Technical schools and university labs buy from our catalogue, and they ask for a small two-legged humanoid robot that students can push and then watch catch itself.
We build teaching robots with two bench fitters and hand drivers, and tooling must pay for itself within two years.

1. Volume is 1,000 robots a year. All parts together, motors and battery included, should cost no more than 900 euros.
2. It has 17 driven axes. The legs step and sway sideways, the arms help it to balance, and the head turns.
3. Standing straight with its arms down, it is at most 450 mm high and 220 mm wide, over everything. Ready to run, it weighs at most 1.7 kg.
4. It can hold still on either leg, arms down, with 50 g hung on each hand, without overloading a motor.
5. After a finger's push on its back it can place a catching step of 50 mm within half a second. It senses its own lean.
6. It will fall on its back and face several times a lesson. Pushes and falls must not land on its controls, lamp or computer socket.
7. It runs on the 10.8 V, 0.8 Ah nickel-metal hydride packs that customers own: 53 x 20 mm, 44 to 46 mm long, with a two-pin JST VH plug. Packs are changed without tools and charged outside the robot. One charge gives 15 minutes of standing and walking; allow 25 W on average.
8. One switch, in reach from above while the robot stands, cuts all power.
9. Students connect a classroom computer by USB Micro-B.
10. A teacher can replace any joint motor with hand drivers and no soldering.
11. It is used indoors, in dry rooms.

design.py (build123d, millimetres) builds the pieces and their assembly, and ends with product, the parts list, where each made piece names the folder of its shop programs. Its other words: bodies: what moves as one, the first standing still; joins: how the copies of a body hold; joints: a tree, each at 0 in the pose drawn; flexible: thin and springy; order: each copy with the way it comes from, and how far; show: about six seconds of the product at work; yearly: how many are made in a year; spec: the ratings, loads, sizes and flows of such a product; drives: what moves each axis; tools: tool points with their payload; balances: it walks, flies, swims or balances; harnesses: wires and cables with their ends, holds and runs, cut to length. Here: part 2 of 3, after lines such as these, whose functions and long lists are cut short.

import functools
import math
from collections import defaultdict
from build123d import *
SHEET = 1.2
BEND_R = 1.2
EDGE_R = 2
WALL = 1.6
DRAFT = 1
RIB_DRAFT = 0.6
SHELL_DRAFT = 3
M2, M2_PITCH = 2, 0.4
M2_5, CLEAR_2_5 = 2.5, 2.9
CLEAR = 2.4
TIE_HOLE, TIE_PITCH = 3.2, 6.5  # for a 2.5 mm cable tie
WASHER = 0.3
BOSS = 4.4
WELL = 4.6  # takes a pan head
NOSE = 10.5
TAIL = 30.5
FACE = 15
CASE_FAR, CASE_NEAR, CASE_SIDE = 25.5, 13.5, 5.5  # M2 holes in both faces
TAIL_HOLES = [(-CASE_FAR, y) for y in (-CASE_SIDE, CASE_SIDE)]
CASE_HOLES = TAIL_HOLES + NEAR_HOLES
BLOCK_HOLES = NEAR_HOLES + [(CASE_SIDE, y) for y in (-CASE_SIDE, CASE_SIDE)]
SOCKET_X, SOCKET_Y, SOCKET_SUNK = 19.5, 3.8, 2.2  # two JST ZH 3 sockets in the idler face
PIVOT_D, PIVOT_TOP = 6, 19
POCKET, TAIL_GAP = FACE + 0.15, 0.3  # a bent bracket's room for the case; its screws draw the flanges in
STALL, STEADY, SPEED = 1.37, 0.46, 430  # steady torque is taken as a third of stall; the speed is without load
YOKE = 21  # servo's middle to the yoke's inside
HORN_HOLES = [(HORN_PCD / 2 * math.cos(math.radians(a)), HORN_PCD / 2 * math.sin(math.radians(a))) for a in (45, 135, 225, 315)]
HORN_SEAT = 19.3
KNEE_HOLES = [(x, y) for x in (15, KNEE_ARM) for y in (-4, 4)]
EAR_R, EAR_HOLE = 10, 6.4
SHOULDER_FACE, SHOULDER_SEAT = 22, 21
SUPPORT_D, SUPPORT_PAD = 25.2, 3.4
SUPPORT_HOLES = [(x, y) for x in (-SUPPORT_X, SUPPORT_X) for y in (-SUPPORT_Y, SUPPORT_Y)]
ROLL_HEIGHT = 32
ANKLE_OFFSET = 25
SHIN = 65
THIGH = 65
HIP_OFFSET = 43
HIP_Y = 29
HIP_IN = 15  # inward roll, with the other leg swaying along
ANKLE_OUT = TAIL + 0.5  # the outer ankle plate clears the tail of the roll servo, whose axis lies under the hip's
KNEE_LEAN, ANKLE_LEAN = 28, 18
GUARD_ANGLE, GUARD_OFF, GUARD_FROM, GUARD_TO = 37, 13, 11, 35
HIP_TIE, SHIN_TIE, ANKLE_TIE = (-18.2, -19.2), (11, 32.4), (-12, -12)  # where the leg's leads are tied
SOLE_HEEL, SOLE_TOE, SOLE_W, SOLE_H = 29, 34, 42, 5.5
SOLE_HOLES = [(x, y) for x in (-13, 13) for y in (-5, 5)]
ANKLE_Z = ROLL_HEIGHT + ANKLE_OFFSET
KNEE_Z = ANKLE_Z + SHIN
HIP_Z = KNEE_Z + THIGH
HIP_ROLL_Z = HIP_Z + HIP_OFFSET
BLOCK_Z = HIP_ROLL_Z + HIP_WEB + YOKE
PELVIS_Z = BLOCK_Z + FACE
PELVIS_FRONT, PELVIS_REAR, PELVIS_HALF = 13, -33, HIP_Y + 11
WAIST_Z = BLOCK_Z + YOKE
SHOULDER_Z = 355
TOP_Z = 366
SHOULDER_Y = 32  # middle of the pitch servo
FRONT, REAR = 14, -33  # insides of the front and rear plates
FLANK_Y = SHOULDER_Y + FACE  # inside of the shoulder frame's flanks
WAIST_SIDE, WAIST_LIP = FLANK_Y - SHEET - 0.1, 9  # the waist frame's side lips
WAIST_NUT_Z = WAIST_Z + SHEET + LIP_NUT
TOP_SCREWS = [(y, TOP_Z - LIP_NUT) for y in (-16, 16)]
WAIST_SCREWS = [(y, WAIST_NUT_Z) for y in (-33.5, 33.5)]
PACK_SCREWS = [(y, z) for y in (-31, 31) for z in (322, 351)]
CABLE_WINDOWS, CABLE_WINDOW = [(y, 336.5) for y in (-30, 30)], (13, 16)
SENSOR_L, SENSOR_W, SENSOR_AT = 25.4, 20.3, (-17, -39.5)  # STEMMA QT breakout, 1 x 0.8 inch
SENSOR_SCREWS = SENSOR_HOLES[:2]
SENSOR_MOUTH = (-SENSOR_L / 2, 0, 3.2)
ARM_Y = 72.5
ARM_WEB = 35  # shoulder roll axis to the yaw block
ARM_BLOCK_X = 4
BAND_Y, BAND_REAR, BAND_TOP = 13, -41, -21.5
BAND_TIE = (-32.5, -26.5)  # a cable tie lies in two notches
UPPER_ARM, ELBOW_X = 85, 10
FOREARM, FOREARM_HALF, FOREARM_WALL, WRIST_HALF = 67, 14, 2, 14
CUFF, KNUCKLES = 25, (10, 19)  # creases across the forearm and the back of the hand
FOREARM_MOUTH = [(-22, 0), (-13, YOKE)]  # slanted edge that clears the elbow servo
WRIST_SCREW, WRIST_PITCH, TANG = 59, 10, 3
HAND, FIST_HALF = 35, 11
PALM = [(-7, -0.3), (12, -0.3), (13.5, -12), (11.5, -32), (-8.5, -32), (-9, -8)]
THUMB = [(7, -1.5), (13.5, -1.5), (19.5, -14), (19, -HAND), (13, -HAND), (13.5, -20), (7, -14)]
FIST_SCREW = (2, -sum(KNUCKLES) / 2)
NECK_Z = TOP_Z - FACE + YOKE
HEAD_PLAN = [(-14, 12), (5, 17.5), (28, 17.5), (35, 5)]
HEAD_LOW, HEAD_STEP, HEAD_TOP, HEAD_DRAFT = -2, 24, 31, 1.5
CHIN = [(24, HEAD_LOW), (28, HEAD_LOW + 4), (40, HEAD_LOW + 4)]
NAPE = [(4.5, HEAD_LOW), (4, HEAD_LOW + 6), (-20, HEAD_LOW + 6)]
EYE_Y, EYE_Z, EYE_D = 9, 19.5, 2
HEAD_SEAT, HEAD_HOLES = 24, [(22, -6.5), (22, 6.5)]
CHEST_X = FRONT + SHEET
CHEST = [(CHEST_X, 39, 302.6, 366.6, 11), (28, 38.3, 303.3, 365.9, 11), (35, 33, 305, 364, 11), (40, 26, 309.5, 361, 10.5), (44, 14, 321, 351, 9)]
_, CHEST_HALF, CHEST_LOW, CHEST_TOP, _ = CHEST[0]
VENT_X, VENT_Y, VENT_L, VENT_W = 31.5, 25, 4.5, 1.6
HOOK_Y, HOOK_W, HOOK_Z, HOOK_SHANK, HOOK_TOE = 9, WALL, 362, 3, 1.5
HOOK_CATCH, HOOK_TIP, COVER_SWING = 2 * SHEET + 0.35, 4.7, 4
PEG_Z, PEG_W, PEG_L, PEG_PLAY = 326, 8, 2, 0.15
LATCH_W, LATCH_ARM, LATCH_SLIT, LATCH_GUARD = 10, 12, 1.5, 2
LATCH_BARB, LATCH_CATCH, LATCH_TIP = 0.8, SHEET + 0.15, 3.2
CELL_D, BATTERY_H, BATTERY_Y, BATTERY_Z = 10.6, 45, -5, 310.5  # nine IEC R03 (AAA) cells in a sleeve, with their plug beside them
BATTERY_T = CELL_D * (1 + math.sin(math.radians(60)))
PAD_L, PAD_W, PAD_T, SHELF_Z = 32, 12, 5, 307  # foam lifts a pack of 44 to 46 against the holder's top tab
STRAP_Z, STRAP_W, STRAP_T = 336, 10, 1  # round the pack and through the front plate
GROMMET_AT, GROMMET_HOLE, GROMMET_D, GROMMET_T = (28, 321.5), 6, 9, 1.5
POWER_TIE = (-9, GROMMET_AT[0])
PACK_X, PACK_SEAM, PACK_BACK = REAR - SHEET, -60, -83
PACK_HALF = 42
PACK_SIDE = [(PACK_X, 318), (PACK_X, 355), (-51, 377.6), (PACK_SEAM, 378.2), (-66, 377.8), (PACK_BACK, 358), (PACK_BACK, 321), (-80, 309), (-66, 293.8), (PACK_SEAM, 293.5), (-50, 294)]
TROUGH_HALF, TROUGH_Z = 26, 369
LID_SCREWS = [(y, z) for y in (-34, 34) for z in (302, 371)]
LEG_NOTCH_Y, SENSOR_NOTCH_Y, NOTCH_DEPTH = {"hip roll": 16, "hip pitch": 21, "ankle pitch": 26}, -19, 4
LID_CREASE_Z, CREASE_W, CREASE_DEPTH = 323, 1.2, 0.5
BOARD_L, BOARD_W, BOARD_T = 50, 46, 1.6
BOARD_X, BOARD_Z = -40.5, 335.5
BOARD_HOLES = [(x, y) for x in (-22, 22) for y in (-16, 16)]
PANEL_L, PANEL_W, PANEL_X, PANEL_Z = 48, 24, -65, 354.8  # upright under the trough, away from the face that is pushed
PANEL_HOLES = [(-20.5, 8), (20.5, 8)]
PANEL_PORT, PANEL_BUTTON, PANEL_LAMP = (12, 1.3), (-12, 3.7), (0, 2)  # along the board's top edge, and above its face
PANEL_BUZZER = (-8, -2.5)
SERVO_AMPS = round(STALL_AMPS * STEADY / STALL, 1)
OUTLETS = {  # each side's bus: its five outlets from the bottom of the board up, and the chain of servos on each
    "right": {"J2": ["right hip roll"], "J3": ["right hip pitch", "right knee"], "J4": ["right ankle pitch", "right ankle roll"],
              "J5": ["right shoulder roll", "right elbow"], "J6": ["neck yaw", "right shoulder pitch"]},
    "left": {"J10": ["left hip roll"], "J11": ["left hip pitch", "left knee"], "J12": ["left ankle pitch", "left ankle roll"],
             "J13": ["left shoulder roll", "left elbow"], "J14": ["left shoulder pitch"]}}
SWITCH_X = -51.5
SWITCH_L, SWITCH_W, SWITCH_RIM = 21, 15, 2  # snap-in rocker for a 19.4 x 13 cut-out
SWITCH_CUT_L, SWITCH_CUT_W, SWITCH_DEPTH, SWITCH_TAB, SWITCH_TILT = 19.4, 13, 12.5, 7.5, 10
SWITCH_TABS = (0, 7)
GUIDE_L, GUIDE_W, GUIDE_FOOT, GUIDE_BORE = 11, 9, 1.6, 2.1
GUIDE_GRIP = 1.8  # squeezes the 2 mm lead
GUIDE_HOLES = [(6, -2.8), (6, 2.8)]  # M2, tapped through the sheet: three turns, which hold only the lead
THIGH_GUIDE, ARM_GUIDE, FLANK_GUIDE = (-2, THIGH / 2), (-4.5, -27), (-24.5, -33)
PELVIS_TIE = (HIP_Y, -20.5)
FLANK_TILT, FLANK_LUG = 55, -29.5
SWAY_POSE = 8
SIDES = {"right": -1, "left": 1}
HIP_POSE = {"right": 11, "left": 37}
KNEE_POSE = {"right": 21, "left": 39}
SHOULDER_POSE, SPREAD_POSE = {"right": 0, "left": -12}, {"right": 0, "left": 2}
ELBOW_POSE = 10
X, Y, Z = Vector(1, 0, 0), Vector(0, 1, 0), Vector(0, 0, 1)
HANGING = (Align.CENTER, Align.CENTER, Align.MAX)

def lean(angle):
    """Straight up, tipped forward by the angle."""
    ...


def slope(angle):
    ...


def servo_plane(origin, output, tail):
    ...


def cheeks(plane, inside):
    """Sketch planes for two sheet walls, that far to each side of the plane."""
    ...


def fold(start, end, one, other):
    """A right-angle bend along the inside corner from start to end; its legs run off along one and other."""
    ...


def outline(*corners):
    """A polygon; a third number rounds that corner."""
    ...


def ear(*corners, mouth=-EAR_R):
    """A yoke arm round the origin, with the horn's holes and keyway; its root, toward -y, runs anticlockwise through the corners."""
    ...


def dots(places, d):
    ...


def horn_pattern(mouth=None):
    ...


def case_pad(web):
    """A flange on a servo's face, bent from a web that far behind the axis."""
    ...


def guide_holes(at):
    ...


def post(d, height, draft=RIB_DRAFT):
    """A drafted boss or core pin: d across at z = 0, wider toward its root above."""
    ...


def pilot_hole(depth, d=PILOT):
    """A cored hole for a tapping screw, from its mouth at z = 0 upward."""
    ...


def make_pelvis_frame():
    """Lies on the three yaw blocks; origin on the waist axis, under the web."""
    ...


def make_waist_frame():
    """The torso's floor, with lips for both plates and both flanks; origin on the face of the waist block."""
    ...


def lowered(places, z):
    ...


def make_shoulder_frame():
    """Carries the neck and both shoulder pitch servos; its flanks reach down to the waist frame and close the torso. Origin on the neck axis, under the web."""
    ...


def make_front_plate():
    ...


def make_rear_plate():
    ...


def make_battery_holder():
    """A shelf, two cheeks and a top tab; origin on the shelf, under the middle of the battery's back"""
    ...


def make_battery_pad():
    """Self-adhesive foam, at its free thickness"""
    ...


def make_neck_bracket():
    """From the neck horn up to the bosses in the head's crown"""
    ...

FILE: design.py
# Covers

def head_form(inset=0):
    with BuildPart() as form:
        with BuildSketch(Plane.XY.offset(HEAD_LOW)):
            Polygon(*[(x, -y) for x, y in HEAD_PLAN], *HEAD_PLAN[::-1], align=None)
            if inset:
                offset(amount=-inset, kind=Kind.INTERSECTION)
        extrude(amount=HEAD_TOP - HEAD_LOW - inset, taper=HEAD_DRAFT)
        fillet([e for e in form.edges() if abs((e % 0.5).Z) > 0.9], 2.4 - inset)
        with BuildSketch(Plane.XZ):  # the crown steps down at the back
            with Locations((inset * slope(22.5), -inset)):
                Polygon((-20, HEAD_STEP), (-4, HEAD_STEP), (6, HEAD_STEP + 10), (-20, HEAD_STEP + 10), align=None)
        extrude(amount=20, both=True, mode=Mode.SUBTRACT)
    return form.part


def eye(side):
    """The middle of an eye on the slanted face, and the way into it."""
    (x0, y0), (x1, y1) = HEAD_PLAN[-2:]
    inward = Vector(y1 - y0, side * (x0 - x1), 0).normalized()
    return Vector(x0 + (x1 - x0) * (EYE_Y - y0) / (y1 - y0), side * EYE_Y, EYE_Z) + inward * (EYE_Z - HEAD_LOW) * slope(HEAD_DRAFT), inward


def head_moulding():
    with BuildPart() as head:
        add(head_form())
        add(head_form(WALL), mode=Mode.SUBTRACT)
        with BuildSketch(Plane.XZ):
            Polygon(*CHIN, (CHIN[-1][0], HEAD_LOW), align=None)
            Polygon(*NAPE, (NAPE[-1][0], HEAD_LOW), align=None)
        extrude(amount=20, both=True, mode=Mode.SUBTRACT)
        with Locations(*[(x, y, HEAD_SEAT) for x, y in HEAD_HOLES]):
            add(post(BOSS, HEAD_TOP - HEAD_SEAT - WALL / 2))
            add(pilot_hole(HEAD_TOP - HEAD_SEAT - WALL), mode=Mode.SUBTRACT)
    return head.part


def make_head_shell():
    with BuildPart() as head:
        add(head_moulding())
        with Locations(*[Plane(at, z_dir=way).location for at, way in (eye(-1), eye(1))]):
            Cylinder(EYE_D / 2, 3 * WALL, mode=Mode.SUBTRACT)
    return head.part


@functools.cache
def chest_form(inset=0):
    """A drafted skirt under a domed crown, from the waist up; z runs forward from the front plate."""
    sinks, narrows = (0, 0.3, 0.7, 0.85, 1), (1, 1, 0.8, 0.6, 0.3)  # how a wall's thickness splits at each row
    with BuildPart() as form:
        for rows in (slice(0, 2), slice(1, None)):
            for (x, half, low, high, r), sink, narrow in list(zip(CHEST, sinks, narrows))[rows]:
                with BuildSketch(Plane.XY.offset(x - CHEST_X - sink * inset)):
                    with Locations((0, (low + high) / 2 - WAIST_Z)):
                        RectangleRounded(2 * (half - narrow * inset), high - low - 2 * narrow * inset, r - narrow * inset)
            loft()
    return form.part


def latch_slits():
    """Two tapered blades that free the latch arm from the chest cover's underside."""
    with BuildPart() as slits:
        with BuildSketch():
            with Locations(*[(s * (LATCH_W + LATCH_SLIT) / 2, CHEST_LOW + WALL / 2 - WAIST_Z) for s in (-1, 1)]):
                Rectangle(LATCH_SLIT, 4 * WALL)
        extrude(amount=LATCH_ARM, taper=DRAFT)
    return slits.part


def chest_vents():
    """Two slots in the cover's top, and the way of the slide that forms them."""
    with BuildPart() as vents:
        with BuildSketch(Plane((0, HOOK_Z - 3 - WAIST_Z, VENT_X - CHEST_X), x_dir=Z, z_dir=Y)):
            with Locations((0, -VENT_Y), (0, VENT_Y)):
                SlotOverall(VENT_L, VENT_W)
        extrude(amount=30, taper=-DRAFT)
    return vents.part


def make_chest_cover():
    low, hook = CHEST_LOW - WAIST_Z, HOOK_Z - WAIST_Z
    shanks = [(y, hook - HOOK_SHANK) for y in (-HOOK_Y, HOOK_Y)]
    with BuildPart() as cover:
        add(chest_form())
        with BuildPart(mode=Mode.SUBTRACT):
            add(chest_form(WALL))
            with BuildSketch(Plane.XY.offset(SHEET + BATTERY_T + 2 * STRAP_T - 0.4)):  # ribs press on the strap and take up the catches' play
                with Locations((-HOOK_Y, STRAP_Z - WAIST_Z), (HOOK_Y, STRAP_Z - WAIST_Z)):
                    Rectangle(1.1, 80)
            extrude(amount=18, taper=-RIB_DRAFT, mode=Mode.SUBTRACT)
            with BuildSketch():  # they run on under the top to carry the hooks
                with Locations(*shanks):
                    Rectangle(HOOK_W, 10, align=(Align.CENTER, Align.MIN))
            extrude(amount=30, taper=-RIB_DRAFT, mode=Mode.SUBTRACT)
        add(latch_slits(), mode=Mode.SUBTRACT)
        add(chest_vents(), mode=Mode.SUBTRACT)
        with BuildSketch(Plane.YZ):  # the latch's barb catches behind the front plate
            Polygon((low + WALL, 0), (low, 0), (low, -LATCH_CATCH), (low - LATCH_BARB, -LATCH_CATCH), (low - LATCH_BARB, -LATCH_CATCH - 0.3),
                    (low + 0.2, -LATCH_TIP), (low + WALL, -LATCH_TIP), align=None)
        extrude(amount=LATCH_W / 2, both=True)
        for s in (-1, 1):
            for depth, proud, thick in ((0, LATCH_GUARD, WALL), (LATCH_ARM - 2, LATCH_GUARD / 4, WALL - 0.4)):  # guard
                with BuildSketch(Plane((s * (LATCH_W / 2 + LATCH_SLIT + 1.2), low + 1, depth))):
                    Rectangle(thick, proud + 1, align=(Align.CENTER, Align.MAX))
            loft()
        with BuildPart() as hooks:  # they catch behind the plate and the shoulder frame's lip
            with BuildSketch():
                with Locations(*shanks):
                    Rectangle(HOOK_W, HOOK_SHANK + HOOK_TOE, align=(Align.CENTER, Align.MIN))
            extrude(amount=-HOOK_TIP, taper=RIB_DRAFT)
            chamfer(hooks.edges().group_by(Axis.Z)[0], 0.4)
            with Locations((0, hook - 0.2, 0)):
                Box(4 * HOOK_Y, 2 * HOOK_TOE, HOOK_CATCH, align=(Align.CENTER, Align.MIN, Align.MAX), mode=Mode.SUBTRACT)
        with BuildPart() as pegs:
            with Locations(*[(s * (CHEST_HALF - WALL / 2), PEG_Z - WAIST_Z) for s in (-1, 1)]):
                Box(WALL, PEG_W, PEG_L, align=HANGING)
            chamfer(pegs.edges().group_by(Axis.Z)[0], 0.4)
    return cover.part


@functools.cache
def backpack_form(inset=0):
    """Both halves as one body, from the waist up, with a trough between two raised cheeks."""
    reach = 30
    with BuildPart() as form:
        with BuildSketch(Plane.XZ):
            Polygon(*lowered(PACK_SIDE, WAIST_Z), align=None)
            if inset:
                offset(amount=-inset, kind=Kind.INTERSECTION)
        extrude(amount=PACK_HALF + 1, both=True)
        with BuildSketch():
            wide = PACK_HALF - inset
            flank = [(PACK_SEAM - reach, wide - reach * slope(SHELL_DRAFT)), (PACK_SEAM, wide), (PACK_SEAM + reach, wide - reach * slope(SHELL_DRAFT))]
            Polygon(*[(x, -y) for x, y in flank], *flank[::-1], align=None)
        extrude(amount=100, both=True, mode=Mode.INTERSECT)
        fillet([e for e in form.edges() if abs(e.center().Y) > TROUGH_HALF and abs(e.center().X - PACK_SEAM) > 0.1], 3 - inset)
        for step in (-reach, 0, reach):
            with BuildSketch(Plane.YZ.offset(PACK_SEAM + step)):
                with Locations((0, TROUGH_Z - WAIST_Z - inset - abs(step) * slope(SHELL_DRAFT))):
                    RectangleRounded(2 * (TROUGH_HALF + inset + abs(step) * slope(SHELL_DRAFT)), 30, 1.5 + inset, align=(Align.CENTER, Align.MIN))
        loft(ruled=True, mode=Mode.SUBTRACT)
    return form.part


def backpack_half(way, boss_d):
    """The shell on one side of the seam, with its four corner bosses."""
    seam = Plane((PACK_SEAM, 0, 0), x_dir=Y * way, z_dir=X * way)
    with BuildPart() as half:
        add(backpack_form())
        with BuildPart(mode=Mode.SUBTRACT):
            add(backpack_form(WALL))
            with Locations(*[seam.location * Pos(at) for at in lowered(LID_SCREWS, WAIST_Z)]):
                add(post(boss_d, 25, DRAFT), mode=Mode.SUBTRACT)
        split(bisect_by=seam)
    return half.part


def switch_window():
    """The switch's cut-out, closed on all four sides, and the way of the slide that forms it."""
    with BuildPart() as window:
        with BuildSketch(Plane((SWITCH_X, 0, TROUGH_Z - WAIST_Z - 3))):
            Rectangle(SWITCH_CUT_W, SWITCH_CUT_L - 0.1)
        extrude(amount=40, taper=-DRAFT)
    return window.part


def on_panel(*places):
    """Places on the panel board's top face, which looks at the lid's back wall."""
    return [Plane((PANEL_X, 0, PANEL_Z - WAIST_Z), x_dir=-Y, z_dir=-X).location * Pos(at) for at in places]


def panel_windows():
    """Openings in the trough for a USB Micro-B plug, the sunk button and the lamp, and the way of the slide that forms them"""
    with BuildPart() as windows:
        with BuildSketch(Plane((PANEL_X, 0, TROUGH_Z - WAIST_Z - 2.4), x_dir=-Y, z_dir=-Z)):
            with Locations(PANEL_PORT):
                RectangleRounded(11.6, 7.4, 1)
            with Locations(PANEL_BUTTON):
                RectangleRounded(9, 7.6, 2.5)
            add(dots([PANEL_LAMP], 3.6))
        extrude(amount=-40, taper=-DRAFT)
    return windows.part


def make_backpack_base():
    floor = Plane.YZ.offset(PACK_X)
    jaw = [(-1, 2), (1, GUIDE_GRIP / 2), (NOTCH_DEPTH, GUIDE_GRIP / 2 - 0.05, 0.8)]
    notch = outline(*[(c[0], -c[1], *c[2:]) for c in jaw], *jaw[::-1])  # grips a lead where it leaves
    with BuildPart() as base:
        add(backpack_half(1, BOSS))
        with Locations(*[Plane.YZ.offset(BOARD_X).location * Pos(y, z + BOARD_Z - WAIST_Z) for y, z in BOARD_HOLES]):
            add(post(BOSS, PACK_X - BOARD_X - WALL / 2))
            add(pilot_hole(PACK_X - BOARD_X - 1.2), mode=Mode.SUBTRACT)
        with Locations(*[Plane.YZ.offset(PACK_SEAM).location * Pos(at) for at in lowered(LID_SCREWS, WAIST_Z)]):
            add(pilot_hole(9), mode=Mode.SUBTRACT)
        with BuildSketch(floor):
            add(dots(lowered(PACK_SCREWS, WAIST_Z), CLEAR_2_5))
            with Locations(*lowered(CABLE_WINDOWS, WAIST_Z)):
                RectangleRounded(*CABLE_WINDOW, 3)
        extrude(amount=-WALL - 0.2, mode=Mode.SUBTRACT)
        add(switch_window(), mode=Mode.SUBTRACT)
        with BuildSketch(Plane((PACK_SEAM, 0, TROUGH_Z - WAIST_Z))):
            with Locations((0, SENSOR_NOTCH_Y)):  # way out for the sensor's lead
                add(notch)
        with BuildSketch(Plane((PACK_SEAM, 0, PACK_SIDE[-1][1] - WAIST_Z))):  # ways out for the leg leads
            with Locations(*[(0, s * y) for y in LEG_NOTCH_Y.values() for s in (-1, 1)]):
                add(notch)
        extrude(amount=3, both=True, mode=Mode.SUBTRACT)
    return base.part


def make_backpack_lid():
    with BuildPart() as lid:
        add(backpack_half(-1, WELL + 2.4))
        with Locations(*[Plane((PACK_SEAM - WALL, y, z), z_dir=-X).location for y, z in lowered(LID_SCREWS, WAIST_Z)]):
            add(post(WELL, 25, DRAFT), mode=Mode.SUBTRACT)
            Cylinder(CLEAR / 2, 3 * WALL, mode=Mode.SUBTRACT)
        with BuildPart():
            with Locations(*on_panel(*PANEL_HOLES)):
                add(post(BOSS, PANEL_X - PACK_BACK))
                add(pilot_hole(9), mode=Mode.SUBTRACT)
            add(backpack_form(WALL / 2), mode=Mode.INTERSECT)
        add(panel_windows(), mode=Mode.SUBTRACT)
        with BuildSketch(*on_panel(PANEL_BUZZER)):  # sound holes
            with GridLocations(3.4, 3.4, 2, 2):
                Circle(0.8)
        extrude(amount=PANEL_X - PACK_BACK, mode=Mode.SUBTRACT)
        with Locations((PACK_BACK, 0, LID_CREASE_Z - WAIST_Z)):
            Box(2 * CREASE_DEPTH, 2 * PACK_HALF, CREASE_W, mode=Mode.SUBTRACT)
    return lid.part


def bare_board(length, width, holes):
    with BuildPart() as board:
        with BuildSketch():
            RectangleRounded(length, width, EDGE_R)
            add(dots(holes, 2.2), mode=Mode.SUBTRACT)
        extrude(amount=BOARD_T)
    return board.part


def make_controller_board():
    return bare_board(BOARD_L, BOARD_W, BOARD_HOLES)


def make_panel_board():
    return bare_board(PANEL_L, PANEL_W, PANEL_HOLES)


# Arms

def make_shoulder_yoke():
    """On the pitch horn at the origin; its arms reach along z to the roll axis."""
    reach = ARM_Y - SHOULDER_Y - SHOULDER_FACE
    with BuildPart() as yoke:
        with BuildSketch():
            Rectangle(2 * (YOKE - BEND_R), 2 * EAR_R)
            Circle(SUPPORT_D / 2)  # runs on the arm supporter
            add(horn_pattern(), mode=Mode.SUBTRACT)
        with BuildSketch(*cheeks(Plane((0, 0, reach), x_dir=Y, z_dir=X), YOKE)):
            add(ear((-EAR_R, SHEET + BEND_R - reach), (EAR_R, SHEET + BEND_R - reach)))
        extrude(amount=SHEET)
        for s in (-1, 1):
            add(fold((s * YOKE, -EAR_R, SHEET), (s * YOKE, EAR_R, SHEET), X * -s, Z))
    return yoke.part


def make_left_arm_bracket():
    """Joins the roll servo to the yaw block; the band on the outside carries the lead. Origin on the roll axis."""
    web, half, band = SHEET - ARM_WEB, POCKET - BEND_R, POCKET - BEND_R - 1
    root = web + BEND_R
    with BuildPart() as bracket:
        with BuildSketch(Plane.XY.offset(-ARM_WEB)):
            add(outline((-half, -NOSE), (half, -NOSE), (half, NOSE), (band, NOSE, 0.6), (band, BAND_Y - BEND_R), (-band, BAND_Y - BEND_R), (-band, NOSE, 0.6), (-half, NOSE)))
            add(dots([(x + ARM_BLOCK_X, y) for x, y in BLOCK_HOLES], CLEAR), mode=Mode.SUBTRACT)
        with BuildSketch(*cheeks(servo_plane((0, 0, 0), X, -Z), POCKET)):
            add(case_pad(-web))
        with BuildSketch(Plane.XZ.offset(-BAND_Y - SHEET)):
            add(outline((-band, root), (band, root), (band, root + 1, 0.6), (POCKET + SHEET, root + 1, 1), (POCKET + SHEET, BAND_TOP, 1), (BAND_REAR, BAND_TOP, 4),
                        (BAND_REAR, root + 1, 4), (-band, root + 1, 0.6)))
            add(dots(guide_holes(ARM_GUIDE), M2), mode=Mode.SUBTRACT)
            add(dots([(BAND_TIE[0], z) for z in (root + 0.5, BAND_TOP + 0.5)], TIE_HOLE), mode=Mode.SUBTRACT)
        extrude(amount=SHEET)
        for s in (-1, 1):
            add(fold((s * POCKET, -NOSE, web), (s * POCKET, NOSE, web), X * -s, Z))
        add(fold((-band, BAND_Y, web), (band, BAND_Y, web), -Y, Z))
    return bracket.part


def make_right_arm_bracket():
    with BuildPart() as bracket:
        mirror(make_left_arm_bracket(), about=Plane.XZ)
    return bracket.part


def make_elbow_bracket():
    """Holds the elbow servo level under the yaw block; origin on the elbow axis."""
    web, front, strip, lug = UPPER_ARM - ARM_WEB - FACE - YOKE - SHEET, 4, 7.8, CASE_SIDE - 3
    with BuildPart() as bracket:
        with BuildSketch(Plane.XY.offset(web)):
            with Locations(((front - TAIL) / 2, 0)):
                Rectangle(front + TAIL, 2 * (POCKET - BEND_R))
            with Locations((ARM_BLOCK_X - ELBOW_X, 0)):
                add(horn_pattern(), mode=Mode.SUBTRACT)
        with BuildSketch(*cheeks(Plane.XZ, POCKET)):
            add(outline((-TAIL, web - BEND_R), (front, web - BEND_R), (front, strip, EDGE_R), (3 - CASE_NEAR, strip, 1), (3 - CASE_NEAR, lug, 2.5), (-3 - CASE_NEAR, lug, 2.5),
                        (-3 - CASE_NEAR, strip, 1), (3 - CASE_FAR, strip, 1), (3 - CASE_FAR, lug, 2.5), (-TAIL, lug, 4)))
            add(dots([(x, y) for x, y in CASE_HOLES if y > 0], CLEAR), mode=Mode.SUBTRACT)
        extrude(amount=SHEET)
        for s in (-1, 1):
            add(fold((-TAIL, s * POCKET, web), (front, s * POCKET, web), Y * -s, -Z))
    return bracket.part


def forearm_form(inset=0):
    """Origin on the elbow axis, which is z; the wrist lies toward -y."""
    top, start = YOKE + FOREARM_WALL - inset, FOREARM_MOUTH[1][0]
    with BuildPart() as form:
        with BuildSketch():
            with Locations((0, inset - FOREARM)):
                Rectangle(2 * (FOREARM_HALF - inset), FOREARM, align=(Align.CENTER, Align.MIN))
        extrude(amount=top, taper=SHELL_DRAFT)
        with BuildSketch(Plane.YZ):  # slims toward the wrist
            Polygon((-32, top), (-FOREARM - 1, top), (-FOREARM - 1, WRIST_HALF - inset), align=None)
        extrude(amount=20, both=True, mode=Mode.SUBTRACT)
        fillet([e for e in form.edges() if e.center().Z > 1 and e.center().Y < start], 2.8 - inset)
        split(bisect_by=Plane((0, start + inset, 0), z_dir=-Y))
    return form.part


def make_forearm_half():
    """Two of these face each other; each has one screw well and one pilot boss at the wrist."""
    (mouth, _), (start, _) = FOREARM_MOUTH
    well, pilot = (WRIST_PITCH / 2, -WRIST_SCREW, TANG), (-WRIST_PITCH / 2, -WRIST_SCREW, TANG)
    with BuildPart() as half:
        add(forearm_form())
        with BuildPart(mode=Mode.SUBTRACT):
            add(forearm_form(FOREARM_WALL))
            with Locations(well):
                add(post(WELL + 2.6, YOKE), mode=Mode.SUBTRACT)
            with Locations(pilot):
                add(post(BOSS, YOKE), mode=Mode.SUBTRACT)
            with BuildSketch(Plane.YZ):  # bulkhead under the elbow
                Polygon((mouth - 1.6, 0), (mouth - 0.6, 0), (mouth - 0.3, YOKE + 1), (mouth - 1.9, YOKE + 1), align=None)
            extrude(amount=20, both=True, mode=Mode.SUBTRACT)
        with BuildSketch(Plane.YZ):
            Polygon(*FOREARM_MOUTH, (0, YOKE), (0, 0), align=None)
        extrude(amount=20, both=True, mode=Mode.SUBTRACT)
        with BuildSketch(Plane.XY.offset(YOKE)):
            add(ear((-EAR_R, start), (EAR_R, start)))
        extrude(amount=FOREARM_WALL)
        with Locations((0, -CUFF, YOKE + FOREARM_WALL)):
            Box(2 * FOREARM_HALF, CREASE_W, 2 * CREASE_DEPTH, mode=Mode.SUBTRACT)
        with Locations((0, -FOREARM, 0)):  # slot for the fist's tang
            Box(WRIST_PITCH + 2.4, 8, 2 * TANG + 0.2, mode=Mode.SUBTRACT)
        with Locations(well):
            Cylinder(CLEAR / 2, 3 * FOREARM_WALL, mode=Mode.SUBTRACT)
            with Locations((0, 0, FOREARM_WALL)):
                add(post(WELL, YOKE), mode=Mode.SUBTRACT)
        with Locations(pilot):
            add(pilot_hole(WRIST_HALF - TANG), mode=Mode.SUBTRACT)
    return half.part


def fist_form(inset=0):
    """Origin at the wrist, fingers toward -y, thumb toward +x."""
    with BuildPart() as form:
        for corners, height, radius in ((PALM, FIST_HALF, 3), (THUMB, 6, 2.2)):
            with BuildPart() as lobe:
                with BuildSketch():
                    Polygon(*corners[::-1], align=None)
                    if inset:
                        offset(amount=-inset, kind=Kind.INTERSECTION)
                extrude(amount=height - inset, taper=SHELL_DRAFT)
                fillet([e for e in lobe.edges() if e.center().Z > 1], radius - inset)
    return form.part


def fist_half(boss_d):
    with BuildPart() as half:
        add(fist_form())
        with BuildSketch():  # tang, clamped between the forearm's bosses
            with Locations((0, FOREARM - WRIST_SCREW)):
                SlotCenterToCenter(WRIST_PITCH, 7)
                Rectangle(WRIST_PITCH + 2, FOREARM - WRIST_SCREW + 1.5, align=(Align.CENTER, Align.MAX))
                add(dots([(s * WRIST_PITCH / 2, 0) for s in (-1, 1)], CLEAR), mode=Mode.SUBTRACT)
        extrude(amount=TANG)
        with BuildPart(mode=Mode.SUBTRACT):
            add(fist_form(WALL))
            with Locations(FIST_SCREW):
                add(post(boss_d, FIST_HALF), mode=Mode.SUBTRACT)
        with BuildSketch(Plane.XY.offset(FIST_HALF)):  # knuckle lines and the creases between the fingers
            with Locations(*[(2, -y) for y in KNUCKLES]):
                Rectangle(24, CREASE_W)
            with Locations(*[(1.5 + k * 4.6, -26) for k in (-1, 0, 1)]):
                Rectangle(1.1, 14)
        extrude(amount=-0.6, mode=Mode.SUBTRACT)
    return half.part


def make_fist_left_half():
    with BuildPart() as half:
        mirror(fist_half(WELL + 2.4), about=Plane.YZ)
        with Locations((-FIST_SCREW[0], FIST_SCREW[1], WALL)):
            add(post(WELL, FIST_HALF), mode=Mode.SUBTRACT)
            Cylinder(CLEAR / 2, 3 * WALL, mode=Mode.SUBTRACT)
    return half.part


def make_fist_right_half():
    with BuildPart() as half:
        add(fist_half(BOSS))
        with Locations(FIST_SCREW):
            add(pilot_hole(FIST_HALF - WALL), mode=Mode.SUBTRACT)
    return half.part


# Joint limits are the controller's, counted from standing straight; they are estimates

STANDING_LEG = HIP_OFFSET + THIGH * lean(HIP_POSE["right"]).Z + SHIN * lean(KNEE_POSE["right"] - HIP_POSE["right"]).Z + ANKLE_OFFSET
SINK = HIP_ROLL_Z - ROLL_HEIGHT - STANDING_LEG * lean(SWAY_POSE).Z
POSE = {"torso": Pos(0, 0, -SINK)}
PLACES, BODIES = defaultdict(list), defaultdict(list, torso=[])
JOINS, JOINTS, DRIVES, GROUPS, ANGLES, SERVOS, GUIDES = [], [], [], [], {}, {}, {}


def point(body, at):
    return [round(v, 4) for v in (POSE[body] * Pos(Vector(at))).position]


def way(body, direction):
    return [round(v, 6) for v in (POSE[body] * Pos(Vector(direction))).position - POSE[body].position]


def hinge(name, on, moves, at, axis, limits, angle=0, **terms):
    at = Vector(at)
    POSE[moves] = POSE[on] * Pos(at) * Location((0, 0, 0), axis, angle) * Pos(-at)
    ANGLES[name] = angle
    JOINTS.append({"name": name, "type": "hinge", "on": on, "moves": moves, "at": point(on, at), "axis": way(on, axis), "range": [v - angle for v in limits], **terms})


def copy(piece, body, place):
    PLACES[piece].append(POSE[body] * (place.location if isinstance(place, Plane) else place))
    BODIES[body].append(f"{piece}-{len(PLACES[piece])}")
    return BODIES[body][-1]


def bring(names, body, direction, travel=45):
    return {"put": names, "from": way(body, direction), "travel": travel}


def fit(piece, body, place, direction=None, travel=45):
    names = [copy(piece, body, place)]
    return bring(names, body, direction, travel) if direction is not None else {"put": names}


def group(name, *steps):
    GROUPS.append({"group": name, "steps": list(steps)})
    return ["@" + name]


def screws(piece, body, plane, holes, height, side=1):
    """Screws whose heads bear that far above the plane, or below it."""
    places = [plane.location * Location((x, y, side * height), (90 - 90 * side, 0, 0)) for x, y in holes]
    return bring([copy(piece, body, place) for place in places], body, plane.z_dir * side, 12)


def with_nuts(piece, place, holes, *faces, sides=()):
    """A torso frame with nuts pressed in, after anodising, from its inner faces at these x, and from its side lips at these y."""
    steps = [fit(piece, "torso", place)]
    seats = [[Plane((x, y, z), z_dir=X * -math.copysign(1, x)) for y, z in holes] for x in faces]
    seats += [[Plane((0, y, WAIST_NUT_Z), z_dir=Y * -math.copysign(1, y))] for y in sides]
    for row in seats:
        steps.append(bring([copy("Clinch nut", "torso", seat) for seat in row], "torso", row[0].z_dir, 6))
        JOINS.extend([nut, steps[0]["put"][0], "press"] for nut in steps[-1]["put"])
    return group(piece.lower(), *steps)


def frame_screws(holes, x):
    return screws("Frame screw", "torso", Plane.YZ, holes, abs(x), math.copysign(1, x))


class Servo:
    """The servo of one joint: its case on one body, its output, horn and idler on the other.
    index: where the index dots of spline and horn point with the robot standing straight; in the middle of the servo's travel they point at its nose."""

    def __init__(self, joint, holder, driven, at, output, tail, index, horn="Horn", idler="Idler", holes=HORN_HOLES):
        self.joint, self.holder, self.driven = joint, holder, driven
        self.horn_piece, self.idler_piece, self.holes = horn, idler, holes
        self.plane = servo_plane(at, output, tail)
        self.horn = Plane(at, x_dir=index, z_dir=output)
        self.unit = [copy("Servo case", holder, self.plane), copy("Servo output", driven, self.horn)]
        DRIVES.append({"joint": joint, "by": self.unit, "rated": STEADY, "peak": STALL, "speed": SPEED, "brake": False})
        SERVOS[joint] = self

    def horn_steps(self, screw="Horn screw", seat=HORN_SEAT):
        return [fit(self.horn_piece, self.driven, self.horn, self.horn.z_dir, 10), screws(screw, self.driven, self.horn, [(0, 0)], seat)]

    def dressed(self):
        """With horn and idler on, ready for a yoke."""
        return group(self.joint + " servo", {"put": self.unit}, *self.horn_steps(),
                     fit(self.idler_piece, self.driven, self.horn.location * Rot(180, 0, 0), -self.horn.z_dir, 10),
                     screws("Idler screw", self.holder, self.plane, [(0, 0)], PIVOT_TOP, -1))

    def holes_toward(self, direction):
        return [(x, y) for x, y in CASE_HOLES if y * self.plane.y_dir.dot(direction) > 0]

    def case_screws(self, holes, sides, inside=FACE, piece="Machine screw"):
        return [screws(piece, self.holder, self.plane, holes, inside + SHEET, side) for side in sides]

    def into_bracket(self, direction, holes=CASE_HOLES, piece="Machine screw"):
        return [bring(self.dressed(), self.holder, direction, 55), *self.case_screws(holes, (1, -1), POCKET, piece)]

    def yoke_screws(self, sides=(1, -1), piece="Yoke screw", height=YOKE + SHEET):
        return [screws(piece, self.driven, self.horn, self.holes, height, side) for side in sides]


def guide(name, body, at, foot, out):
    plane = Plane(at, x_dir=foot, z_dir=out)
    steps = [fit("Cable guide", body, plane, out, 6), screws("Guide screw", body, plane, GUIDE_HOLES, GUIDE_FOOT)]
    GUIDES[name] = [{"by": steps[0]["put"][0], "at": point(body, plane.from_local_coords((x, 0, GUIDE_GRIP / 2))), "along": way(body, plane.y_dir)} for x in (0, -GUIDE_BORE)]
    return steps

def leg(side):
    s = SIDES[side]
    hip, thigh, shin, ankle, foot = (f"{side} {link}" for link in ("hip", "thigh", "shin", "ankle", "foot"))
    hip_roll_at, hip_at, knee_at, ankle_at = ((0, s * HIP_Y, z) for z in (HIP_ROLL_Z, HIP_Z, KNEE_Z, ANKLE_Z))
    roll_at, outward = (0, s * HIP_Y, ROLL_HEIGHT), Rot(0, 0, 90 - 90 * s)
    clear = {f"{k} shoulder roll": 60 for k in SIDES} | {f"{k} hip roll": HIP_IN + s * SWAY_POSE for k in SIDES if k != side}  # the arms are lifted, and the legs sway in parallel
    hinge(f"{side} hip roll", "torso", hip, hip_roll_at, X * s, (-HIP_IN, 60), s * SWAY_POSE, after=clear)
    hinge(f"{side} hip pitch", hip, thigh, hip_at, -Y, (-45, 90), HIP_POSE[side])
    hinge(f"{side} knee", thigh, shin, knee_at, Y, (0, 130), KNEE_POSE[side])
    hinge(f"{side} ankle pitch", shin, ankle, ankle_at, -Y, (-60, 60), KNEE_POSE[side] - HIP_POSE[side])
    hinge(f"{side} ankle roll", ankle, foot, roll_at, X * s, (-30, 30), -s * SWAY_POSE)
    hip_roll = Servo(f"{side} hip roll", "torso", hip, hip_roll_at, X, Z, -Z)
    hip_pitch = Servo(f"{side} hip pitch", hip, thigh, hip_at, Y * -s, Z, -Z)
    knee = Servo(f"{side} knee", shin, thigh, knee_at, Y * -s, lean(180 - KNEE_LEAN), lean(GUARD_ANGLE), "Knee drive arm", "Knee idler arm", KNEE_HOLES)
    ankle_pitch = Servo(f"{side} ankle pitch", shin, ankle, ankle_at, Y * -s, lean(ANKLE_LEAN), -Z, idler="Ankle idler")
    ankle_roll = Servo(f"{side} ankle roll", ankle, foot, roll_at, X, Y * s, -Z)
    block = servo_plane((0, s * HIP_Y, BLOCK_Z), -Z, -X)
    sole = Plane.XY.shift_origin((0, s * HIP_Y, 0))
    return group(
        f"{side} leg",
        fit("Dummy block", "torso", block),
        fit("Hip bracket", "torso", Pos(hip_roll_at), -Z), screws("Shell screw", "torso", block, HORN_HOLES, YOKE + SHEET),
        *hip_roll.into_bracket(-Z),
        fit("Hip carrier", hip, Pos(hip_roll_at), -Z), *hip_roll.yoke_screws(),
        *hip_pitch.into_bracket(-Z),
        fit("Thigh", thigh, Pos(knee_at), -Z), *hip_pitch.yoke_screws(),
        bring(group(shin, fit("Shin", shin, Pos(ankle_at)), *ankle_pitch.into_bracket(ankle_pitch.plane.x_dir), *knee.into_bracket(knee.plane.x_dir, TAIL_HOLES, "Knee screw")),
              thigh, -knee.horn.x_dir),
        *knee.yoke_screws(),
        bring(group(ankle, fit("Ankle carrier", ankle, Pos(ankle_at) * outward), *ankle_roll.into_bracket(Z)), ankle, -Z),
        *ankle_pitch.yoke_screws((1,)), *ankle_pitch.yoke_screws((-1,), height=ANKLE_OUT + SHEET),
        bring(group(foot, fit("Sole", foot, sole), fit("Foot bracket", foot, Pos(roll_at), Z), screws("Shell screw", foot, sole, SOLE_HOLES, SOLE_H + SHEET)), foot, -Z),
        *ankle_roll.yoke_screws())


def shoulder(side):
    s = SIDES[side]
    at = (0, s * SHOULDER_Y, SHOULDER_Z)
    hinge(f"{side} shoulder pitch", "torso", f"{side} shoulder", (0, s * (SHOULDER_Y + SHOULDER_FACE), SHOULDER_Z), -Y, (-135, 135), SHOULDER_POSE[side])
    pitch = Servo(f"{side} shoulder pitch", "torso", f"{side} shoulder", at, Y * s, -Z, Z, "Shoulder horn")
    level = Plane(at, x_dir=X, z_dir=Y * s)
    return [{"put": pitch.unit, "path": [[0, -5 * s, 0], [0, 0, -50]]}, *pitch.case_screws(CASE_HOLES, (1,)), *pitch.horn_steps("Shoulder horn screw", SHOULDER_SEAT),
            fit("Arm supporter", "torso", level, Y * s, 10), screws("Machine screw", "torso", level, SUPPORT_HOLES, FACE + SHEET + SUPPORT_PAD)]


def arm(side):
    s = SIDES[side]
    yoke, upper, fore = (f"{side} {link}" for link in ("shoulder", "upper arm", "forearm"))
    roll_at, elbow_at = Vector(0, s * ARM_Y, SHOULDER_Z), Vector(ELBOW_X, s * ARM_Y, SHOULDER_Z - UPPER_ARM)
    hinge(f"{side} shoulder roll", yoke, upper, roll_at, X * s, (0, 170), SPREAD_POSE[side])
    hinge(f"{side} elbow", upper, fore, elbow_at, -Y, (0, 120), ELBOW_POSE)
    roll = Servo(f"{side} shoulder roll", upper, yoke, roll_at, X, -Z, Y * -s)
    elbow = Servo(f"{side} elbow", upper, fore, elbow_at, Y * -s, -X, -Z)
    block = servo_plane(roll_at + (ARM_BLOCK_X, 0, -ARM_WEB - FACE), -Z, -X)
    right, left = (Plane(elbow_at, x_dir=X * -k, z_dir=Y * k) for k in (-1, 1))
    right_wrist, left_wrist = (plane.shift_origin(elbow_at - Z * FOREARM) for plane in (right, left))
    fist = group(f"{side} fist", fit("Fist right half", fore, right_wrist), fit("Fist left half", fore, left_wrist, Y),
                 screws("Shell screw", fore, left_wrist, [(-FIST_SCREW[0], FIST_SCREW[1])], WALL))
    forearm = group(fore, fit("Forearm half", fore, right), bring(fist, fore, Y), fit("Forearm half", fore, left, Y),
                    *[screws("Wrist screw", fore, plane, [(WRIST_PITCH / 2, -WRIST_SCREW)], TANG + FOREARM_WALL) | {"travel": 25} for plane in (left, right)])
    limb = group(
        f"{side} arm",
        fit("Dummy block", upper, block),
        fit(f"{side.title()} arm bracket", upper, Pos(roll_at), Z), screws("Shell screw", upper, block, BLOCK_HOLES, FACE + SHEET, -1),
        fit("Elbow bracket", upper, Pos(elbow_at), -Z), screws("Shell screw", upper, block, HORN_HOLES, YOKE + SHEET),
        *roll.into_bracket(Z), *elbow.into_bracket(-Z, elbow.holes_toward(Z)),
        bring(forearm, fore, -Z), *elbow.yoke_screws(piece="Shell screw", height=YOKE + FOREARM_WALL))
    return [*guide(f"{side} flank", "torso", (FLANK_GUIDE[0], s * (FLANK_Y + SHEET), TOP_Z + FLANK_GUIDE[1]), lean(90 - FLANK_TILT), Y * s),
            fit("Shoulder yoke", yoke, Plane((0, s * (SHOULDER_Y + SHOULDER_FACE), SHOULDER_Z), x_dir=X * s, z_dir=Y * s), Y * s),
            *SERVOS[f"{side} shoulder pitch"].yoke_screws((1,), height=SHOULDER_FACE + SHEET),
            bring(limb, yoke, Y * s), *roll.yoke_screws()]


def guides(side):
    s = SIDES[side]
    return [*guide(f"{side} thigh", f"{side} thigh", (THIGH_GUIDE[0], s * (HIP_Y + YOKE + SHEET), KNEE_Z + THIGH_GUIDE[1]), X, Y * s),
            *guide(f"{side} band", f"{side} upper arm", (ARM_GUIDE[0], s * (ARM_Y + BAND_Y + SHEET), SHOULDER_Z + ARM_GUIDE[1]), X, Y * s)]


def shoulders_and_head():
    hinge("neck yaw", "torso", "head", (0, 0, NECK_Z), Z, (-90, 90))
    neck, head = Servo("neck yaw", "torso", "head", (0, 0, TOP_Z - FACE), Z, -X, X), Plane.XY.offset(NECK_Z)
    return group(
        "shoulders",
        {"put": with_nuts("Shoulder frame", Pos(0, 0, TOP_Z), TOP_SCREWS, FRONT - SHEET, REAR + SHEET)}, *shoulder("right"), *shoulder("left"),
        bring(neck.unit, "torso", -Z, 55), *neck.case_screws(CASE_HOLES, (1,)), *neck.horn_steps(),
        screws("Nylon washer", "torso", SENSOR, SENSOR_SCREWS, -WASHER), fit("Inertial module", "torso", SENSOR, Z), screws("Machine screw", "torso", SENSOR, SENSOR_SCREWS, BOARD_T),
        fit("Neck bracket", "head", head, Z), *neck.yoke_screws((1,)),
        fit("Head shell", "head", head, Z), screws("Shell screw", "head", head.offset(HEAD_SEAT), HEAD_HOLES, SHEET, -1) | {"travel": 35})


SENSOR = Plane((*SENSOR_AT, TOP_Z + SHEET + WASHER), x_dir=X, z_dir=Z)
BOARD = Plane((BOARD_X, 0, BOARD_Z), x_dir=-Y, z_dir=-X)
PANEL = Plane((PANEL_X + BOARD_T, 0, PANEL_Z), x_dir=-Y, z_dir=-X)
SWITCH = Plane((SWITCH_X, 0, TROUGH_Z - (SWITCH_X - PACK_SEAM) * slope(SHELL_DRAFT)), x_dir=Y, z_dir=lean(SHELL_DRAFT))
WAIST = servo_plane((0, 0, BLOCK_Z), Z, -X)
hinge("power switch", "torso", "rocker", SWITCH.from_local_coords((0, 0, SWITCH_RIM / 2)), SWITCH.y_dir, (-2 * SWITCH_TILT, 0), holds_by=["Switch housing-1", "Switch rocker-1"])

STEPS = [
    fit("Pelvis frame", "torso", Pos(0, 0, PELVIS_Z)),
    fit("Dummy block", "torso", WAIST, -Z), screws("Shell screw", "torso", WAIST, CASE_HOLES, FACE + SHEET),
    *[bring(leg(side), "torso", -Z if side == "right" else Y) for side in SIDES],
    screws("Shell screw", "torso", Plane.XY, [(x, y + s * HIP_Y) for s in (-1, 1) for x, y in BLOCK_HOLES], PELVIS_Z + SHEET),
    bring(with_nuts("Waist frame", Pos(0, 0, WAIST_Z), WAIST_SCREWS, FRONT - SHEET, REAR + SHEET, sides=(-WAIST_SIDE, WAIST_SIDE)), "torso", Z),
    screws("Shell screw", "torso", WAIST, HORN_HOLES, YOKE + SHEET),
    bring(with_nuts("Rear plate", Pos(0, 0, WAIST_Z) * Plane.YZ.offset(PACK_X).location, PACK_SCREWS, REAR), "torso", -X), frame_screws(WAIST_SCREWS, PACK_X),
    bring(shoulders_and_head(), "torso", X, 60), frame_screws(TOP_SCREWS, PACK_X),
    *[screws("Frame screw", "torso", Plane.XZ, [(0, WAIST_NUT_Z)], FLANK_Y + SHEET, s) for s in (-1, 1)],
    fit("Backpack base", "torso", Pos(0, 0, WAIST_Z), -X), frame_screws(PACK_SCREWS, PACK_X - WALL),
    fit("Controller board", "torso", BOARD, -X), screws("Shell screw", "torso", BOARD, BOARD_HOLES, BOARD_T),
    *arm("right"), *arm("left"),
    bring([copy("Switch housing", "torso", SWITCH), copy("Switch rocker", "rocker", SWITCH)], "torso", SWITCH.z_dir),
    *guides("right"), *guides("left"),
    bring(group("front plate", fit("Front plate", "torso", Pos(0, 0, WAIST_Z) * Plane.YZ.offset(FRONT).location),
                fit("Grommet", "torso", Plane((FRONT + SHEET / 2, *GROMMET_AT), z_dir=X), X, 8)), "torso", X), frame_screws(WAIST_SCREWS, CHEST_X),
    fit("Battery holder", "torso", Pos(CHEST_X + SHEET, BATTERY_Y, SHELF_Z), X), frame_screws(TOP_SCREWS, CHEST_X + SHEET),
    fit("Battery pad", "torso", Pos(CHEST_X + SHEET + BEND_R + PAD_W / 2, BATTERY_Y, SHELF_Z), Z, 10),
    bring(group("lid", fit("Backpack lid", "torso", Pos(0, 0, WAIST_Z)), fit("Panel board", "torso", PANEL) | {"path": [[0, 0, -2], [45, 0, 0]]},
                screws("Shell screw", "torso", PANEL, PANEL_HOLES, 0, -1)), "torso", -X),
    screws("Shell screw", "torso", Plane.YZ, LID_SCREWS, WALL - PACK_SEAM, -1) | {"travel": 30},
    fit("Battery", "torso", Pos(CHEST_X + SHEET, BATTERY_Y, BATTERY_Z), X),
    fit("Battery strap", "torso", Pos(CHEST_X + SHEET, BATTERY_Y, STRAP_Z)) | {"in_place": "threaded"},  # it goes through the front plate on the bench, and is closed here
    fit("Chest cover", "torso", Pos(0, 0, WAIST_Z) * Plane.YZ.offset(CHEST_X).location)
    | {"turn": {"at": point("torso", (CHEST_X, 0, CHEST_TOP)), "axis": [0, -1, 0], "angle": COVER_SWING}, "path": [[0, 0, -HOOK_TOE], [45, 0, 0]]},
]

# Rails: the NiMH pack gives 10.8 V through the rocker switch, which is the stop, and a 10 A fuse: 3.4 A in walking, 6.8 A with every servo at
# its steady torque, and 10 A with all stalled, where the pack's 0.45 ohm limits it. The pack's own resettable fuse guards the wires ahead of the board.
# Each servo has one plug-in lead of AWG26 with a JST ZH 3 at both ends, from the controller or from the second socket of the servo before it.
# A chain (see OUTLETS) has two servos at most: 0.8 A steady on contacts of 1 A, 2.4 A in a stall, and a resettable fuse of its own that holds 1.1 A.
# Driver and potentiometer are inside each servo, on its side's one 5 V data wire.
# 5 V, 90 mA: both bus drivers, the lid's lamp, buzzer and USB bridge, and the 3.3 V regulator. 3.3 V, 50 mA: controller, inertial module (I2C) and button.

WIRED = "Switch housing-1"  # the step after which the limbs are wired


def socket(joint, toward):
    servo = SERVOS[joint]
    mouth = servo.plane.from_local_coords((-SOCKET_X, math.copysign(SOCKET_Y, servo.plane.y_dir.dot(toward)), SOCKET_SUNK - FACE))
    return {"on": servo.unit[0], "by": "JST ZH 3", "at": point(servo.holder, mouth), "out": way(servo.holder, -servo.plane.z_dir), "row": way(servo.holder, servo.plane.y_dir),
            "keyed": "both sockets of a servo are the same bus"}


def tie(piece, body, at, along):
    return {"tie": next(name for name in BODIES[body] if name.startswith(piece)), "at": point(body, at), "along": way(body, along)}


def notch_grip(y, z):
    return {"by": "Backpack base-1", "at": point("torso", (PACK_SEAM + NOTCH_DEPTH - 1.1, y, z)), "along": [0, 0, 1]}


def twisted(*runs):
    return [{"via": run, "cover": "twisted"} for run in runs]


def lead(joint, end, run, holds=(), start=None, after=WIRED):
    """The lead that feeds a servo: data (grey), plus and ground. It starts at the controller, or at the given socket of the servo before it."""
    side, ref, chain = next((side, ref, chain) for side, outlets in OUTLETS.items() for ref, chain in outlets.items() if joint in chain)
    outlet = {"board": "Controller board-1", "ref": ref, "keyed": "polarised housing; all outlets of a side are the same bus, with like fuses", "after": WIRED}
    size, amps = "AWG26 flex " + ("white" if "shoulder" in joint or "elbow" in joint else "black"), round(len(chain[chain.index(joint):]) * SERVO_AMPS, 1)
    return {"name": f"{joint} lead", "after": after, "ends": {"a": start or outlet, "b": end}, "holds": dict(holds), "runs": twisted(["a", *run, "b"]),
            "wires": [[f"BUS_{side.upper()}", "a.1", "b.1", "AWG26 flex grey"], [f"V_{ref}", "a.2", "b.2", size, amps], ["GND", "a.3", "b.3", size, amps]]}


def leg_leads(side):
    """Five leads, two side by side at most joints, each held on both sides of every joint that it crosses; those that meet share a tie."""
    s, cheek, behind = SIDES[side], POCKET + SHEET + 1.2, PELVIS_REAR - SHEET - 1.2
    hip_roll, hip_pitch, knee, ankle_pitch, ankle_roll = (f"{side} {joint}" for joint in ("hip roll", "hip pitch", "knee", "ankle pitch", "ankle roll"))

    def spot(x, out, z):
        """out: outward from the leg's middle."""
        return x, s * (HIP_Y + out), z

    def on(link, *spots):
        return [point(link if link == "torso" else f"{side} {link}", spot(*at)) for at in spots]

    def notch(joint):
        return "notch", notch_grip(s * LEG_NOTCH_Y[joint], PACK_SIDE[-1][1] + 0.4)

    def pelvis(lane):
        return "pelvis", tie("Pelvis frame", "torso", spot(behind, lane * GUIDE_BORE, PELVIS_Z + PELVIS_TIE[1]), Z)

    def hip(lane, layer=0):
        return "hip", tie("Hip carrier", f"{side} hip", spot(HIP_TIE[0] + lane * GUIDE_BORE, cheek + layer * GUIDE_GRIP, HIP_ROLL_Z + HIP_TIE[1]), Z)

    def thigh(lane):
        return "thigh", GUIDES[f"{side} thigh"][lane]

    def shin(lane, layer=0):
        return "shin", tie("Shin", f"{side} shin", spot(SHIN_TIE[0], cheek + layer * GUIDE_GRIP, ANKLE_Z + SHIN_TIE[1] + lane * GUIDE_BORE), X)

    ankle = "ankle", tie("Ankle carrier", f"{side} ankle", spot(ANKLE_TIE[0], ANKLE_OUT + SHEET + 1.2, ANKLE_Z + ANKLE_TIE[1]), Z)
    return [
        lead(hip_roll, socket(hip_roll, Y * -s), [38, *on("torso", (-55, -10, 321), (-57, -13, 304)), "notch", 68, *on("torso", (-51, -12, 281), (-34, -6, 260), (-23, -4, 250))], [notch("hip roll")]),
        lead(hip_pitch, socket(hip_pitch, -X),
             [43, *on("torso", (-58, -8, 324), (-57, -8, 304)), "notch", 35, *on("torso", (-52, -7, 288), (-41, -3, 287)), "pelvis",
              78, *on("torso", (-33, 2, 250), (-25, 13, 228)), "hip", 34, *on("hip", (-17, 19, 201), (-9, 24, 201))], [notch("hip pitch"), pelvis(-0.5), hip(0.5)],
             after="Controller board-1"),
        lead(knee, socket(knee, X),
             [44, *on("hip", (2, 23, 210), (-12, 23, 220)), "hip", 68, *on("hip", (-15, 25, 198)), *on("thigh", (-2, 29, HIP_Z), (-2, 25, 168)), "thigh",
              85, *on("thigh", (-2, 25, 141), (1, 31, KNEE_Z)), *on("shin", (-4, 24, 99)), "shin", 38, *on("shin", (20, 19, 94), (18, 23, 104))],
             [hip(0, 1), thigh(0), shin(0.5)], socket(hip_pitch, X)),
        lead(ankle_pitch, socket(ankle_pitch, X),
             [49, *on("torso", (-60, -5, 328), (-58, -3, 304)), "notch", 35, *on("torso", (-52, -2, 288), (-41, 1, 287)), "pelvis",
              78, *on("torso", (-34, 4, 250), (-27, 14, 228)), "hip", 71, *on("hip", (-20, 23, 196)), *on("thigh", (-9, 29, HIP_Z - 3), (-4, 25, 168)), "thigh",
              89, *on("thigh", (-4, 25, 141), (-2, 31, KNEE_Z)), *on("shin", (-6, 24, 97)), "shin", 38, *on("shin", (20, 18, 85), (16, 22, 76))],
             [notch("ankle pitch"), pelvis(0.5), hip(-0.5), thigh(1), shin(-0.5)]),
        lead(ankle_roll, socket(ankle_roll, -Z),
             [42, *on("shin", (6, 25, 77), (19, 25, 83)), "shin", 68, *on("shin", (-3, 25, 84)), *on("ankle", (-11, 33, 62)), "ankle", 44, *on("ankle", (-17, 33, 29), (-24, 25, 26))],
             [shin(0, 1), ankle], socket(ankle_pitch, -X))]


def arm_leads(side):
    """The lead that flexes at the shoulder is pushed through the backpack's window and out of the torso's open side, so it is changed with only the lid off."""
    s, roll, elbow = SIDES[side], f"{side} shoulder roll", f"{side} elbow"
    later = {"after": WIRED}

    def on(link, *spots):
        return [point(link if link == "torso" else f"{side} {link}", (x, s * y, z)) for x, y, z in spots]

    def band_tie(lane):
        return tie(f"{side.title()} arm bracket", f"{side} upper arm", (BAND_TIE[0], s * (ARM_Y + BAND_Y - 1.2), SHOULDER_Z + BAND_TIE[1] + lane * GUIDE_BORE), X)

    return [
        lead(roll, socket(roll, Y * -s) | later,
             [75, *on("torso", (-55, 24, 339), (-48, 30, 338), (-30, 30, 336), (-16, 36, 330), (-16, 46, 326.5)), "flank",
              120, *on("torso", (-40, 51, 343), (-55, 56, 345)), *on("upper arm", (-63, 68, 337), (-52, 81, 329)), "tie", 30, *on("upper arm", (-25, 79, 328), (-23, 70, 333))],
             {"flank": GUIDES[f"{side} flank"][0], "tie": band_tie(-0.5) | later}, after="Controller board-1"),
        lead(elbow, socket(elbow, -Z),
             [21, "tie", 64, *on("upper arm", (-42, 84, 333), (-36, 86.5, 340), (-12, 87.5, 340)), "band", 68, *on("upper arm", (-4.5, 88, 306), (0, 91, 286), (-3, 92, 272))],
             {"tie": band_tie(0.5), "band": GUIDES[f"{side} band"][0]}, socket(roll, Y * s))]


def in_torso(*spots):
    return [point("torso", spot) for spot in spots]


def switch_tab(x):
    return {"on": "Switch housing-1", "by": "solder", "at": point("torso", SWITCH.from_local_coords((x, 0, -SWITCH_DEPTH - SWITCH_TAB))), "out": way("torso", -SWITCH.z_dir)}


STEADY_AMPS = round(len(SERVOS) * SERVO_AMPS, 1)
BATTERY_PLUG = point("torso", (23, GROMMET_AT[0] + 0.5, 341))  # beside the pack, in reach once the chest cover is off; the pack is charged outside
PANEL_NETS = ["HOST_RX", "HOST_TX", "BEEP", "BUTTON", "LAMP", "+5V", "GND"]
HARNESSES = [
    *[each for side in SIDES for each in leg_leads(side) + arm_leads(side)],
    # The three leads inside the torso never flex; the shoulder servos are plugged before the neck servo stands in front of their sockets.
    lead("neck yaw", socket("neck yaw", Y), [85, *in_torso((-53, -24, 346), (-46, -28, 343), (-34, -27, 341), (-28, -14, 330), (-22, 1, 327))]),
    lead("right shoulder pitch", socket("right shoulder pitch", -X), [34, *in_torso((-17, -5, 330), (-7, -8, 330))],
         start=socket("neck yaw", -Y) | {"after": SERVOS["neck yaw"].unit[0]}, after=SERVOS["right shoulder pitch"].unit[0]),
    lead("left shoulder pitch", socket("left shoulder pitch", -X), [80, *in_torso((-53, 24, 346), (-46, 28, 343), (-34, 27, 341), (-18, 18, 332), (-10, 11, 332))],
         after=SERVOS["left shoulder pitch"].unit[0]),
    {"name": "inertial module", "after": WIRED,
     "ends": {"a": {"board": "Controller board-1", "ref": "J7"},
              "b": {"on": "Inertial module-1", "by": "JST SH 4", "at": point("torso", SENSOR.from_local_coords(SENSOR_MOUTH)), "out": [-1, 0, 0], "row": [0, 1, 0]}},
     "holds": {"notch": notch_grip(SENSOR_NOTCH_Y, TROUGH_Z - 1)},
     "runs": twisted(["a", 23, *in_torso((-56, -17, 356)), "notch", 45, *in_torso((-52, -20, 376), (-42, -28, 375), (-38, -38, 371)), "b"]),
     "wires": [[net, f"a.{k}", f"b.{pin}", f"AWG28 flex {colour}", 0.02]  # the module's end has the STEMMA QT pin order
               for k, (net, pin, colour) in enumerate((("SDA", 3, "white"), ("SCL", 4, "grey"), ("+3V3", 2, "red"), ("GND", 1, "black")), 1)]},
    {"name": "panel", "after": "Battery pad-1",
     "ends": {"a": {"board": "Controller board-1", "ref": "J9"}, "b": {"board": "Panel board-1", "ref": "J1"}},
     "runs": twisted(["a", 82, *in_torso((-57, 14, 353), (-56, 22, 361), (-52, 34, 359), (-60, 37, 346), (-68, 35, 349)), "b"]),
     "wires": [[net, f"a.{k}", f"b.{k}", f"AWG28 flex {colour}", 0.04] for k, (net, colour) in enumerate(zip(PANEL_NETS, 5 * ["grey"] + ["red", "black"]), 1)]},
    {"name": "switch", "after": "@front plate",
     "ends": {"in": {"by": "JST VH 2", "mates": "battery.plug", "at": BATTERY_PLUG, "out": [0, 0, -1], "row": [0, 1, 0], "fitted_in_place": True},
              "board": {"board": "Controller board-1", "ref": "J1"}, "on": switch_tab(SWITCH_TABS[0]), "live": switch_tab(SWITCH_TABS[1])},
     "holds": {"floor": tie("Waist frame", "torso", (*POWER_TIE, WAIST_Z + SHEET + 2.1), X), "fork": {"at": point("torso", (-68, 12, 331)), "along": [0, -1, 0]}},
     "runs": [["in", 50, *in_torso((21, 28, 324), (FRONT, *GROMMET_AT), (6, 28, 319)), "floor", 90, *in_torso((-22, 30, 318), (-34, 32, 331.5), (-55, 34, 331), (-68, 25, 331)), "fork"],
              ["fork", 29, *in_torso((-69, 0, 323)), "board"], ["fork", 34, *in_torso((-58, -1, 334)), "on"], ["fork", 30, *in_torso((-58, 4, 335)), "live"]],
     "wires": [["PACK", "in.1", "live.1", "AWG20 silicone red", STEADY_AMPS], ["VBAT", "on.1", "board.1", "AWG20 silicone red", STEADY_AMPS],
               ["GND", "in.2", "board.2", "AWG20 silicone black", STEADY_AMPS]]},
    {"name": "battery", "after": "Battery-1",
     "ends": {"pack": {"on": "Battery-1", "by": "lead", "at": point("torso", (22, BATTERY_Y + 2 * CELL_D, BATTERY_Z + BATTERY_H)), "out": [0, 0.6, 0.8], "row": [1, 0, 0], "pitch": 2},
              "plug": {"by": "JST VH 2", "mates": "switch.in", "at": BATTERY_PLUG, "out": [0, 0, 1], "row": [0, 1, 0]}},
     "runs": [["pack", 24, *in_torso((22.5, 24, 359)), "plug"]],
     "wires": [["PACK", "pack.1", "plug.1", "AWG20 silicone red", STEADY_AMPS], ["GND", "pack.2", "plug.2", "AWG20 silicone black", STEADY_AMPS]]},
]


def stance(seconds, right, left, swing, sway=0, spread=0, elbow=ELBOW_POSE, look=0):
    angles = {"neck yaw": look}
    for (side, s), (hip, knee), arm_angle in zip(SIDES.items(), (right, left), swing):
        angles |= {f"{side} hip roll": s * sway, f"{side} hip pitch": hip, f"{side} knee": knee, f"{side} ankle pitch": knee - hip, f"{side} ankle roll": -s * sway,
                   f"{side} shoulder pitch": arm_angle, f"{side} shoulder roll": spread or SPREAD_POSE[side], f"{side} elbow": elbow}
    return {"move": {joint: angle - ANGLES[joint] for joint, angle in angles.items()}, "seconds": seconds}


PLANTED, STEPPING = ((HIP_POSE[side], KNEE_POSE[side]) for side in SIDES)
HOME, AHEAD, BEHIND, LIFTED = (14, 28), (19, 14), (-5, 14), (39, 78)
LIFT_SWAY = -9
SHOW = [
    stance(0.6, HOME, AHEAD, (15, -15), sway=SWAY_POSE, spread=12, elbow=30),
    stance(1.2, BEHIND, HOME, (25, -25), sway=LIFT_SWAY, spread=12, elbow=30),
    stance(0.8, LIFTED, HOME, (0, 0), sway=LIFT_SWAY, spread=20, elbow=45),
    stance(0.8, HOME, HOME, (-15, 15), spread=12, elbow=30),
    stance(1, HOME, HOME, (10, 10), spread=90, elbow=20, look=-55),
    stance(1, HOME, HOME, (70, 70), spread=12, elbow=85, look=55),
    stance(0.8, PLANTED, PLANTED, SHOULDER_POSE.values(), sway=SWAY_POSE, spread=8),
    stance(0.7, PLANTED, STEPPING, SHOULDER_POSE.values(), sway=SWAY_POSE),
]

if __name__ == "__main__":
    def copies(piece, shape):
        return [place * shape for place in PLACES[piece]]

    assembly = Compound(children=[
        *copies("Pelvis frame", make_pelvis_frame()),  # Pelvis frame
        *copies("Waist frame", make_waist_frame()),  # Waist frame
        *copies("Shoulder frame", make_shoulder_frame()),  # Shoulder frame
        *copies("Front plate", make_front_plate()),  # Front plate
        *copies("Rear plate", make_rear_plate()),  # Rear plate
        *copies("Battery holder", make_battery_holder()),  # Battery holder
        *copies("Battery pad", make_battery_pad()),  # Battery pad
        *copies("Chest cover", make_chest_cover()),  # Chest cover
        *copies("Backpack base", make_backpack_base()),  # Backpack base
        *copies("Backpack lid", make_backpack_lid()),  # Backpack lid
        *copies("Controller board", make_controller_board()),  # Controller board
        *copies("Panel board", make_panel_board()),  # Panel board
        *copies("Neck bracket", make_neck_bracket()),  # Neck bracket
        *copies("Head shell", make_head_shell()),  # Head shell
        *copies("Shoulder yoke", make_shoulder_yoke()),  # Shoulder yoke
        *copies("Right arm bracket", make_right_arm_bracket()),  # Right arm bracket
        *copies("Left arm bracket", make_left_arm_bracket()),  # Left arm bracket
        *copies("Elbow bracket", make_elbow_bracket()),  # Elbow bracket
        *copies("Forearm half", make_forearm_half()),  # Forearm half
